**Kick-off: three-neck round-bottom flask, 250 mL**

Our synthesis-lab customers run small reactions with a stirrer or condenser, a thermometer and a feed all fitted at once. They need a reusable three-neck flask that fits the equipment they already own. We plan on 3,000 a year.

**Must fit**
- Three 24/40 ground joints to ASTM E676, each taking a standard cone.
- Size 24 joint clips, made for a 32.5 mm rim over a 28.5 mm neck. Leave at least 10 mm between neighbouring rims for clips and fingers.
- 250 mL heating mantles and cork rings, which take the lower half of an 85 ±2 mm sphere.
- A padded stand clamp on the middle neck, with jaws 25 mm high.
- Drying baskets with pockets 140 mm wide.

**Must do**
- Hold at least 250 mL.
- Keep all three fittings upright within 2°, because they are clamped to vertical rods.
- Run at anything from full vacuum to room pressure, and from -80 to 200 °C.
- Withstand acids, bleach, common solvents and repeated steam sterilising at 121 °C.
- Hang full from the middle neck, and take a 10 N sideways pull at any mouth.
- Weigh no more than 250 g empty, as it is handled with one hand.

**Cost and maker**
Works cost should stay under 60 dollars. The maker is a scientific glassblowing shop. It can bend only plain round tube, no tighter than 1.5 times the tube's diameter. Necks are placed by hand, and a mouth can end up 2 mm off position.

**Design reasoning**

The mantle settles the body first: an 85 mm sphere whose lower half must stay plain. The joint standard settles the insides of the mouths. That leaves me the glass, the wall, and the route from three upright mouths into one ball.

The loads are small, but glass is poor in tension. I allow 7 MPa for lasting tension. Full vacuum mostly squeezes the sphere. The 10 N pull at a mouth is worse, because it bends the root of a neck, where there is also a seam.

**Glass and wall**

Soda-lime glass is cheaper, but it expands about 9 millionths per kelvin against 3.3 for borosilicate 3.3. A fully restrained surface reaches 7 MPa at a difference of about 9 K in soda-lime and about 27 K in borosilicate. Fused quartz would be better still, but its price and hotter flame work don't suit a 60 dollar flask. I choose borosilicate 3.3 throughout, so every seal joins like to like.

I set the wall at 2.5 mm. The inside radius is then 40 mm and the sphere holds 268 mL. Vacuum gives p r / 2t = 0.1 x 41.25 / 5 = 0.8 MPa of compression. That alone would permit thinner glass, but the seams and side pulls benefit from the thickness. Going to 3.5 mm all over would scale the flask from about 210 g to about 290 g, which is over the limit.

**Getting three upright mouths onto one ball**

Straight side necks set at a slant would be the cheapest, but their fittings would lean. Straight upright ones don't work either. Rims of 32.5 mm with 10 mm between them need their axes 42.5 mm apart, so a 29 mm side tube would span 28 to 57 mm from the centre line, and the sphere ends at 42.5 mm. The side necks must bend.

The tightest bend in 29 mm tube is 1.5 x 29 = 43.5 mm radius. The neatest seal would have the tube enter square to the sphere. If it enters 60° from the top, the flask becomes 150 mm wide and misses the basket. At 45° the tube's upper edge lies 25° from the top, inside the centre neck's flare, which reaches 27°. At 55° the width is 139 mm, with nothing left for hand placing. At 52° it would fit, at 133 mm, but a 5 mm blend round its root would leave under 1 mm of plain sphere beside that flare, too little to work the seam.

So I let the tube enter off-centre. It bends only 37°, and its foot is cut obliquely on a plane 65° from the top and 43.5 mm from the bulb's centre. This plane clears the sphere by 1 mm. The seal becomes an oval of about 35 x 29 mm, which is more hand work than a round one. In return the side axes sit only 46.5 mm out, the flask is 125.5 mm wide, and the rims are 14 mm apart. The outside blend ends about 0.3 mm above the bulb's equator, so as drawn the mantle's half stays a true sphere.

**Sockets, and where to seal them**

All three mouths share one socket form. The bore starts at 24 mm and narrows by 1 mm in 10. After rounding at both ends, about 39.2 mm of seat remains, inside the standard's 40 ±1.5 mm. Below the seat the bore widens again, so the cone's tip never bottoms and the grinding tool can run out.

The taper holds a greased cone. With friction of 0.1, seating it with 10 N puts 10 / (0.1 + 0.05) = 67 N on the seat, and it pulls out with 67 x (0.1 - 0.05) = 3.3 N. That is easy by hand, and low enough that a clip is worth having. The clip catches under a rounded bead 32.5 mm across, which stands 2 mm proud of the 28.5 mm neck. Below it the outside narrows to 25.5 mm over 35 mm, which gives the clamp's jaws their room. If the flask slips down, the socket wedges in the jaws and the bead stops it.

I would like each side neck in one piece, but the shop can't bend a tube that already carries a socket. Each is therefore a socket butt-sealed to a plain elbow, which makes five seals instead of three. The seal sits 6 mm below the socket. The shoulder and its rounding use 5.7 mm of that, so the two ends meet as plain 29 mm tube with a 2.5 mm wall. A longer shank would keep the flame further off but would raise the side fittings. The centre neck has 17 mm between socket and seal, and its foot flares at 7 mm radius into the bulb.

At the side openings I blend the glass at 5 mm radius outside and 6 mm inside. The crotch gathers to about 3.5 mm. I accept that lump because a sharp corner there would concentrate the bending stress.

**How it is made at 3,000 a year**

The bulb is blown while turning in a split mould, which gives an even wall without hand-gathering each sphere. It is cracked off at the centre seal, and its two side openings are blown out and reamed. The sockets are tooled hot on the glass lathe, annealed, and ground while still loose. A bad seat then scraps one socket and not a whole flask, and a crooked neck uses up no grinding stock. The elbows are flame-bent, annealed, and cut with a wet diamond wheel. Nothing is bought in except glass; cones, clips and clamps are the customer's.

The centre neck goes onto the bulb first, in the lathe. Each side socket is then fused to its elbow, with the ground seat on a graphite taper holder. The two side necks follow one at a time, held parallel in a jig. Finally the whole flask is annealed near 560 °C, inspected in polarised light, and its seats are gauged again.

**Check against the memo**

- Joints: met as drawn, with a 24 mm mouth, 1:10 taper and 39.2 mm seat. The side seats must be gauged again after sealing. With a stirrer in the middle neck, the thermometer must be a flexible probe, as a straight stem in a side neck meets the elbow's wall about 80 mm below the mouth. A lab that owns only straight thermometers is then not served, so for it the need to fit its own equipment is missed. Upright side necks allow no cheap cure, so before release I ask the buyer: will flexible probes do? If not, a straight way into the liquid has to be worked out, which the model doesn't have.
- Clips and finger room: met as drawn, with 14 mm between rims, and with 12 mm if one mouth is 2 mm off. Two neighbours 2 mm off towards each other still leave 10 mm, which is why the side axes sit 32.5 + 10 + 4 = 46.5 mm out; at 45.5 mm they would leave 9 mm. Nothing is spare, so the gap is to be gauged on each flask.
- Mantle and ring: met as drawn, at 85 mm for 85 ±2 mm, with a plain lower half. Hand placing isn't covered: a side neck sealed 2 mm low would bring its blend about 1.5 mm below the equator. Before release, either the jig must be shown to hold that height within 0.3 mm or the side seals must move up.
- Clamp: met, with 35 mm of socket for 25 mm jaws.
- Basket: met for 140 mm pockets, at 2 x 46.5 + 32.5 = 125.5 mm over the rims, or 129.5 mm with both side mouths 2 mm out.
- Capacity: met at 268 mL for 250 mL. A bulb at the mantle's lower limit of 83 mm would hold only 248 mL, so I accept bulbs from 84 mm, which hold 258 mL with a 2.5 mm wall. A thicker wall takes room, so small bulbs are to be gauged by volume.
- Upright within 2°: drawn parallel; to be tested on each flask, as it depends on the jig.
- Vacuum: 0.8 MPa of compression in the plain sphere. Tension around the openings is to be tested.
- Temperature and sterilising: held steadily, -80 to 200 °C and steam at 121 °C suit this glass, whose strain point is above 500 °C. Sudden changes aren't shown to be safe, as a restrained surface reaches 7 MPa at 27 K. Safe heating and cooling rates have to be worked out before release, and cycling of finished seals is to be tested.
- Chemicals: met for bleach, common solvents and most acids, but missed for hydrofluoric acid and hot phosphoric acid, which attack this glass, as does hot alkali. Whether the labs can keep these out of the flask is a question for the buyer, still open.
- Hanging full: 460 g with 250 mL of water is 4.5 N, or about 0.02 MPa at the centre socket's narrowest section. Met.
- Side pull: 10 N x 87 mm from a side mouth to the lowest point of its seal is 870 N mm. Over the tube's 1,270 mm³ section modulus that is 0.7 MPa. The local peak at the blend is to be tested.
- Mass: met, at about 210 g for 250 g.
- Cost: not costed, so 60 dollars isn't shown; the works cost, with all five seals, has to be worked out before release. The moulded bulb, the loose grinding and the choice of borosilicate over quartz serve it.

The weak spots are the two extra seals, the flame working so close to the side seats, and the thicker crotches, which need a careful anneal.

design.py (build123d, millimetres) builds the pieces and their assembly, and ends with product, the parts list, where each made piece names the folder of its shop programs. Its other words: bodies: what moves as one, the first standing still; joins: how the copies of a body hold; order: each copy with the way it comes from, and how far; stands: false if it is held, hung or bolted down; yearly: how many are made in a year; spec: the ratings, loads, sizes and flows of such a product.

FILE: design.py
"""Three-neck round-bottom flask, 250 mL: a blown bulb of borosilicate glass with three parallel 24/40 sockets fused on."""
from math import cos, radians, sin, sqrt, tan

from build123d import *


# Bulb; the flask's heights are measured from its centre
BULB_D = 85
WALL = 2.5  # heavy wall for vacuum, leaving 268 mL in the sphere
LIP_R = 5  # blend round the two side openings
LIP_INSIDE_R = 6  # the glass gathers a little in the crotch of the seal

# Centre neck
CENTRE_TUBE_D = 31
CENTRE_RIM = 98
CENTRE_SEAM = 40  # the ring seal, in the flare
FLARE_R = 7

# Side necks
SIDE_TUBE_D = 29
SIDE_RIM = 93
NECK_PITCH = 46.5  # leaves 10 mm between rims when two mouths are 2 mm off towards each other
SIDE_SHANK = 6  # only plain tube can be bent here, so socket and elbow are butt-sealed this far under the seat
ELBOW_R = 1.5 * SIDE_TUBE_D
ELBOW_ANGLE = 37
LEG_LENGTH = 15  # the straight end, before it is cut obliquely
SIDE_SEAM = 43.5  # the oval seal's plane, from the bulb's centre
SIDE_SEAM_ANGLE = 65  # from the centre neck

# Ground seats: ASTM E676, 24/40
MOUTH_D = 24
TAPER = 1 / 10  # on the diameter
SOCKET_LENGTH = 41  # the lead-in and the seat, 40 +-1.5 long
LEAD_IN_R = 1  # fire-polished mouth

# Outside of a socket
SOCKET_TOP_D = 28.5
SOCKET_FOOT_D = 25.5
WAIST_R = 2.5
SHOULDER_ANGLE = 30
SHOULDER_R = 10

# Rim bead, for a size 24 joint clip
BEAD_D = 32.5
BEAD_HEIGHT = 6
BEAD_R = 2.7
BEAD_UNDERSIDE = 1.8
BEAD_ROOT_R = 1

BULB_R = BULB_D / 2
HEIGHT = BULB_R + CENTRE_RIM
SIDE_DEPTH = SOCKET_LENGTH + SIDE_SHANK
ELBOW_TOP = Vector(NECK_PITCH, 0, SIDE_RIM - SIDE_DEPTH)
SEAM_WAY = Vector(sin(radians(SIDE_SEAM_ANGLE)), 0, cos(radians(SIDE_SEAM_ANGLE)))
SEAM_PLANE = Plane(SEAM_WAY * SIDE_SEAM, z_dir=SEAM_WAY)
FLARE_X = CENTRE_TUBE_D / 2 + FLARE_R
FLARE_TOP = sqrt((BULB_R + FLARE_R) ** 2 - FLARE_X ** 2)
SIDES = [Rot(Z=180), Rot(Z=0)]  # left and right


def seat_r(depth):
    return (MOUTH_D - TAPER * depth) / 2


def shoulder_depth(tube_d):
    return SOCKET_LENGTH + (tube_d - SOCKET_FOOT_D) / 2 / tan(radians(SHOULDER_ANGLE))


def socket_outside(tube_d):
    """Corners (r, z, radius) from the tube up to the bead's top, with the rim at z = 0."""
    return [
        (tube_d / 2, -shoulder_depth(tube_d), SHOULDER_R),
        (SOCKET_FOOT_D / 2, -SOCKET_LENGTH, WAIST_R),
        (SOCKET_TOP_D / 2, -BEAD_HEIGHT, BEAD_ROOT_R),
        (BEAD_D / 2, BEAD_UNDERSIDE - BEAD_HEIGHT, BEAD_R),
        (BEAD_D / 2, 0, BEAD_R),
    ]


def socket_inside(tube_d, stock=0):
    """Corners of the bore from the tube up to the mouth; stock is left on the seat for grinding."""
    return [
        (tube_d / 2 - WALL, -shoulder_depth(tube_d), SHOULDER_R - WALL),
        (seat_r(SOCKET_LENGTH) - stock, -SOCKET_LENGTH, WAIST_R),
        (seat_r(0) - stock, 0, LEAD_IN_R + stock),
    ]


def beaded_socket(tube_d, depth):
    """A socket with its bead, its shoulder and its tube down to that depth under the rim."""
    corners = [
        (tube_d / 2, -depth, 0),
        *socket_outside(tube_d),
        *reversed(socket_inside(tube_d)),
        (tube_d / 2 - WALL, -depth, 0),
    ]
    with BuildPart() as socket:
        with BuildSketch(Plane.XZ):
            with BuildLine():
                FilletPolyline([c[:2] for c in corners], radius=[c[2] for c in corners], close=True)
            make_face()
        revolve(axis=Axis.Z)
    return socket.part


def bent_tube(inset):
    """The elbow as a solid, hanging from the origin: its outside at inset 0, its bore at inset WALL."""
    with BuildPart() as tube:
        with BuildLine(Plane.XZ) as path:
            bend = JernArc((0, 0), (0, -1), ELBOW_R, -ELBOW_ANGLE)
            PolarLine(bend @ 1, LEG_LENGTH, -90 - ELBOW_ANGLE)
        with BuildSketch():
            Circle(SIDE_TUBE_D / 2 - inset)
        sweep(path=path.line)
    return tube.part


def vessel(inset, lip_r):
    """The bulb and the roots of its three necks as a solid: their outside at inset 0, their room at inset WALL."""
    with BuildPart() as form:
        # Bulb, blended into the two elbows
        with Locations([side * Pos(ELBOW_TOP) for side in SIDES]):
            add(bent_tube(inset))
        Sphere(BULB_R - inset, rotation=(0, 0, 90))
        fillet(form.edges(Select.NEW), lip_r)
        # Centre tube, flared at its root
        with BuildSketch():
            Circle(CENTRE_TUBE_D / 2 - inset)
        extrude(amount=CENTRE_RIM)
        fillet(form.edges(Select.NEW), FLARE_R + inset)
    return form.part


def make_bulb():
    with BuildPart() as bulb:
        add(vessel(0, LIP_R))
        add(vessel(WALL, LIP_INSIDE_R), mode=Mode.SUBTRACT)
        # The three lips end at their seams
        for side in SIDES:
            split(bisect_by=Plane(side * SEAM_PLANE.location), keep=Keep.BOTTOM)
        split(bisect_by=Plane.XY.offset(CENTRE_SEAM), keep=Keep.BOTTOM)
    return bulb.part


def make_centre_neck():
    flare_z = FLARE_TOP - CENTRE_RIM
    with BuildPart() as neck:
        # Flared foot, down to the ring seal
        with BuildSketch(Plane.XZ):
            with Locations((FLARE_X, flare_z)):
                Circle(FLARE_R + WALL)
                Circle(FLARE_R, mode=Mode.SUBTRACT)
                Rectangle(FLARE_X, FLARE_TOP - CENTRE_SEAM, align=Align.MAX, mode=Mode.INTERSECT)
        revolve(axis=Axis.Z)
        add(beaded_socket(CENTRE_TUBE_D, -flare_z))
    return neck.part


def make_elbow():
    with BuildPart() as elbow:
        add(bent_tube(0))
        add(bent_tube(WALL), mode=Mode.SUBTRACT)
        split(bisect_by=Plane(SEAM_PLANE.origin - ELBOW_TOP, z_dir=SEAM_WAY))
    return elbow.part


def make_side_socket():
    return beaded_socket(SIDE_TUBE_D, SIDE_DEPTH)


if __name__ == "__main__":
    centre, elbow, side_socket = Pos(Z=BULB_R), make_elbow(), make_side_socket()
    assembly = Compound(children=[
        centre * make_bulb(),  # Bulb-1
        centre * Pos(Z=CENTRE_RIM) * make_centre_neck(),  # Centre neck-1
        *[centre * side * Pos(ELBOW_TOP) * elbow for side in SIDES],  # Elbow
        *[centre * side * Pos(NECK_PITCH, 0, SIDE_RIM) * side_socket for side in SIDES],  # Side socket
    ])

GLASS = "borosilicate glass 3.3"
COPIES = ["Bulb-1", "Centre neck-1", "Elbow-1", "Elbow-2", "Side socket-1", "Side socket-2"]
MOUTH = [0, 0, HEIGHT]
NECK_GRIP = [0, -SOCKET_TOP_D / 2, HEIGHT - 2 * BEAD_HEIGHT]
UNDER_BEAD = [0, -SOCKET_TOP_D / 2, HEIGHT - BEAD_HEIGHT]

# A greased cone, seated by hand: forces in N, torque in N mm
SEATING_FORCE = 10
GREASED_FRICTION = 0.1
SEAT_FORCE = SEATING_FORCE / (GREASED_FRICTION + TAPER / 2)
TWIST = round(SEAT_FORCE * GREASED_FRICTION * seat_r(SOCKET_LENGTH / 2))
PULL_OUT = round(SEAT_FORCE * (GREASED_FRICTION - TAPER / 2), 1)

product = {
    "name": "Three-neck round-bottom flask, 250 mL, 24/40",
    "yearly": 3000,
    "pieces": {
        "Bulb": {"folder": "bulb", "material": GLASS, "finish": "clear"},
        "Elbow": {"folder": "elbow", "material": GLASS, "finish": "clear"},
        "Centre neck": {"folder": "centre_neck", "material": GLASS, "finish": "frosted glass"},
        "Side socket": {"folder": "side_socket", "material": GLASS, "finish": "frosted glass"},
    },
    "bodies": {"flask": COPIES},
    # Butt seals, fused in the flame with each ground socket on a graphite taper holder; the whole flask is then annealed
    "joins": [
        ["Centre neck-1", "Bulb-1", "weld"],
        *[[f"Side socket-{n}", f"Elbow-{n}", "weld"] for n in (1, 2)],
        *[[f"Elbow-{n}", "Bulb-1", "weld"] for n in (1, 2)],
    ],
    "order": [
        {"put": ["Bulb-1"]},
        {"put": ["Centre neck-1"], "from": [0, 0, 1], "travel": 20},
        *[{"group": f"side neck {n}", "steps": [{"put": [f"Elbow-{n}"]}, {"put": [f"Side socket-{n}"], "from": [0, 0, 1], "travel": 20}]}
          for n in (1, 2)],
        {"put": ["@side neck 1"], "from": [-1, 0, 0], "travel": 30},
        {"put": ["@side neck 2"], "from": [1, 0, 0], "travel": 30},
    ],
    "stands": False,  # it hangs in a clamp, or sits in a cork ring or mantle
    "spec": {
        "size": [2 * NECK_PITCH + BEAD_D, BULB_D, HEIGHT],
        "grams": 210,
        "mates": [[socket, "NS 24/40 socket"] for socket in ("Centre neck-1", "Side socket-1", "Side socket-2")],
        "wetted": COPIES,
        "meets": ["water", "ethanol", "acetone", "dichloromethane", "hydrochloric acid", "bleach", "autoclave"],
        "range_c": [-80, 200],
        "bar": -1,  # full vacuum
        "loads": [{"in": "Bulb-1", "bar": -1}],
        "flows": [
            {"of": "water", "bar": 0, "in": [x, 0, BULB_R + SIDE_RIM - BEAD_HEIGHT], "out": [0, 0, HEIGHT - BEAD_HEIGHT], "bore": 19}
            for x in (-NECK_PITCH, NECK_PITCH)
        ],
        # Clamp, funnel, cone and clip are other ware
        "acts": [
            {"act": "lift", "mate": "cork ring", "from": 0, "to": 100, "grip": "Centre neck-1", "at": NECK_GRIP,
             "by": ["weight"], "curve": [[0, 0], [1, 2.1], [100, 2.1]], "source": "worked"},
            {"act": "close stand clamp on neck", "mate": "padded stand clamp", "from": 0, "to": 5, "hold": "Centre neck-1", "at": NECK_GRIP,
             "by": ["the clamp's pads"], "curve": [[0, 0], [4, 0], [5, 15]], "source": "estimate"},
            {"act": "set funnel in neck", "mate": "funnel", "from": 0, "to": 40, "hold": "Centre neck-1", "at": MOUTH,
             "by": ["weight"], "curve": [[0, -0.3], [39.5, -0.3], [40, 0]], "source": "estimate"},
            {"act": "ground joint", "mate": "NS 24/40 cone", "from": 0, "to": 40, "hold": "Centre neck-1", "at": MOUTH,
             "by": ["taper", "grease"], "curve": [[0, 0], [38, 0.2], [39.5, 3], [40, SEATING_FORCE]], "source": "estimate"},
            {"act": "twist cone to spread grease", "mate": "NS 24/40 cone", "from": 0, "to": 180, "hold": "Centre neck-1", "at": MOUTH,
             "by": ["taper", "grease"], "curve": [[0, 0], [5, TWIST], [180, TWIST]], "source": "worked"},
            {"act": "push clip on", "mate": "joint clip 24", "from": 0, "to": 15, "hold": "Centre neck-1", "at": UNDER_BEAD,
             "by": ["the clip's arms"], "curve": [[0, 0], [4, 15], [10, 0], [13, -5], [15, 0]], "source": "estimate"},
            {"act": "pull clip off", "mate": "joint clip 24", "from": 15, "to": 0, "hold": "Centre neck-1", "at": UNDER_BEAD,
             "by": ["the clip's arms"], "curve": [[15, 0], [13, 12], [8, 0], [4, -5], [0, 0]], "source": "estimate"},
            {"act": "ground joint out", "mate": "NS 24/40 cone", "from": 40, "to": 0, "hold": "Centre neck-1", "at": MOUTH,
             "by": ["taper", "grease"], "curve": [[40, PULL_OUT], [39.5, 1.2], [38, 0.5], [0, 0.3]], "source": "worked"},
            {"act": "pour from side neck", "mate": "beaker", "from": 0, "to": 120, "grip": "Centre neck-1", "at": NECK_GRIP,
             "by": ["weight", "125 mL of liquid"], "curve": [[0, 0], [30, 110], [60, 185], [70, 145], [80, 120], [120, 105]], "source": "worked"},
            {"act": "set down", "mate": "cork ring", "from": 100, "to": 0, "grip": "Centre neck-1", "at": NECK_GRIP,
             "by": ["weight"], "curve": [[100, -2.1], [1, -2.1], [0, 0]], "source": "worked"},
        ],
    },
}
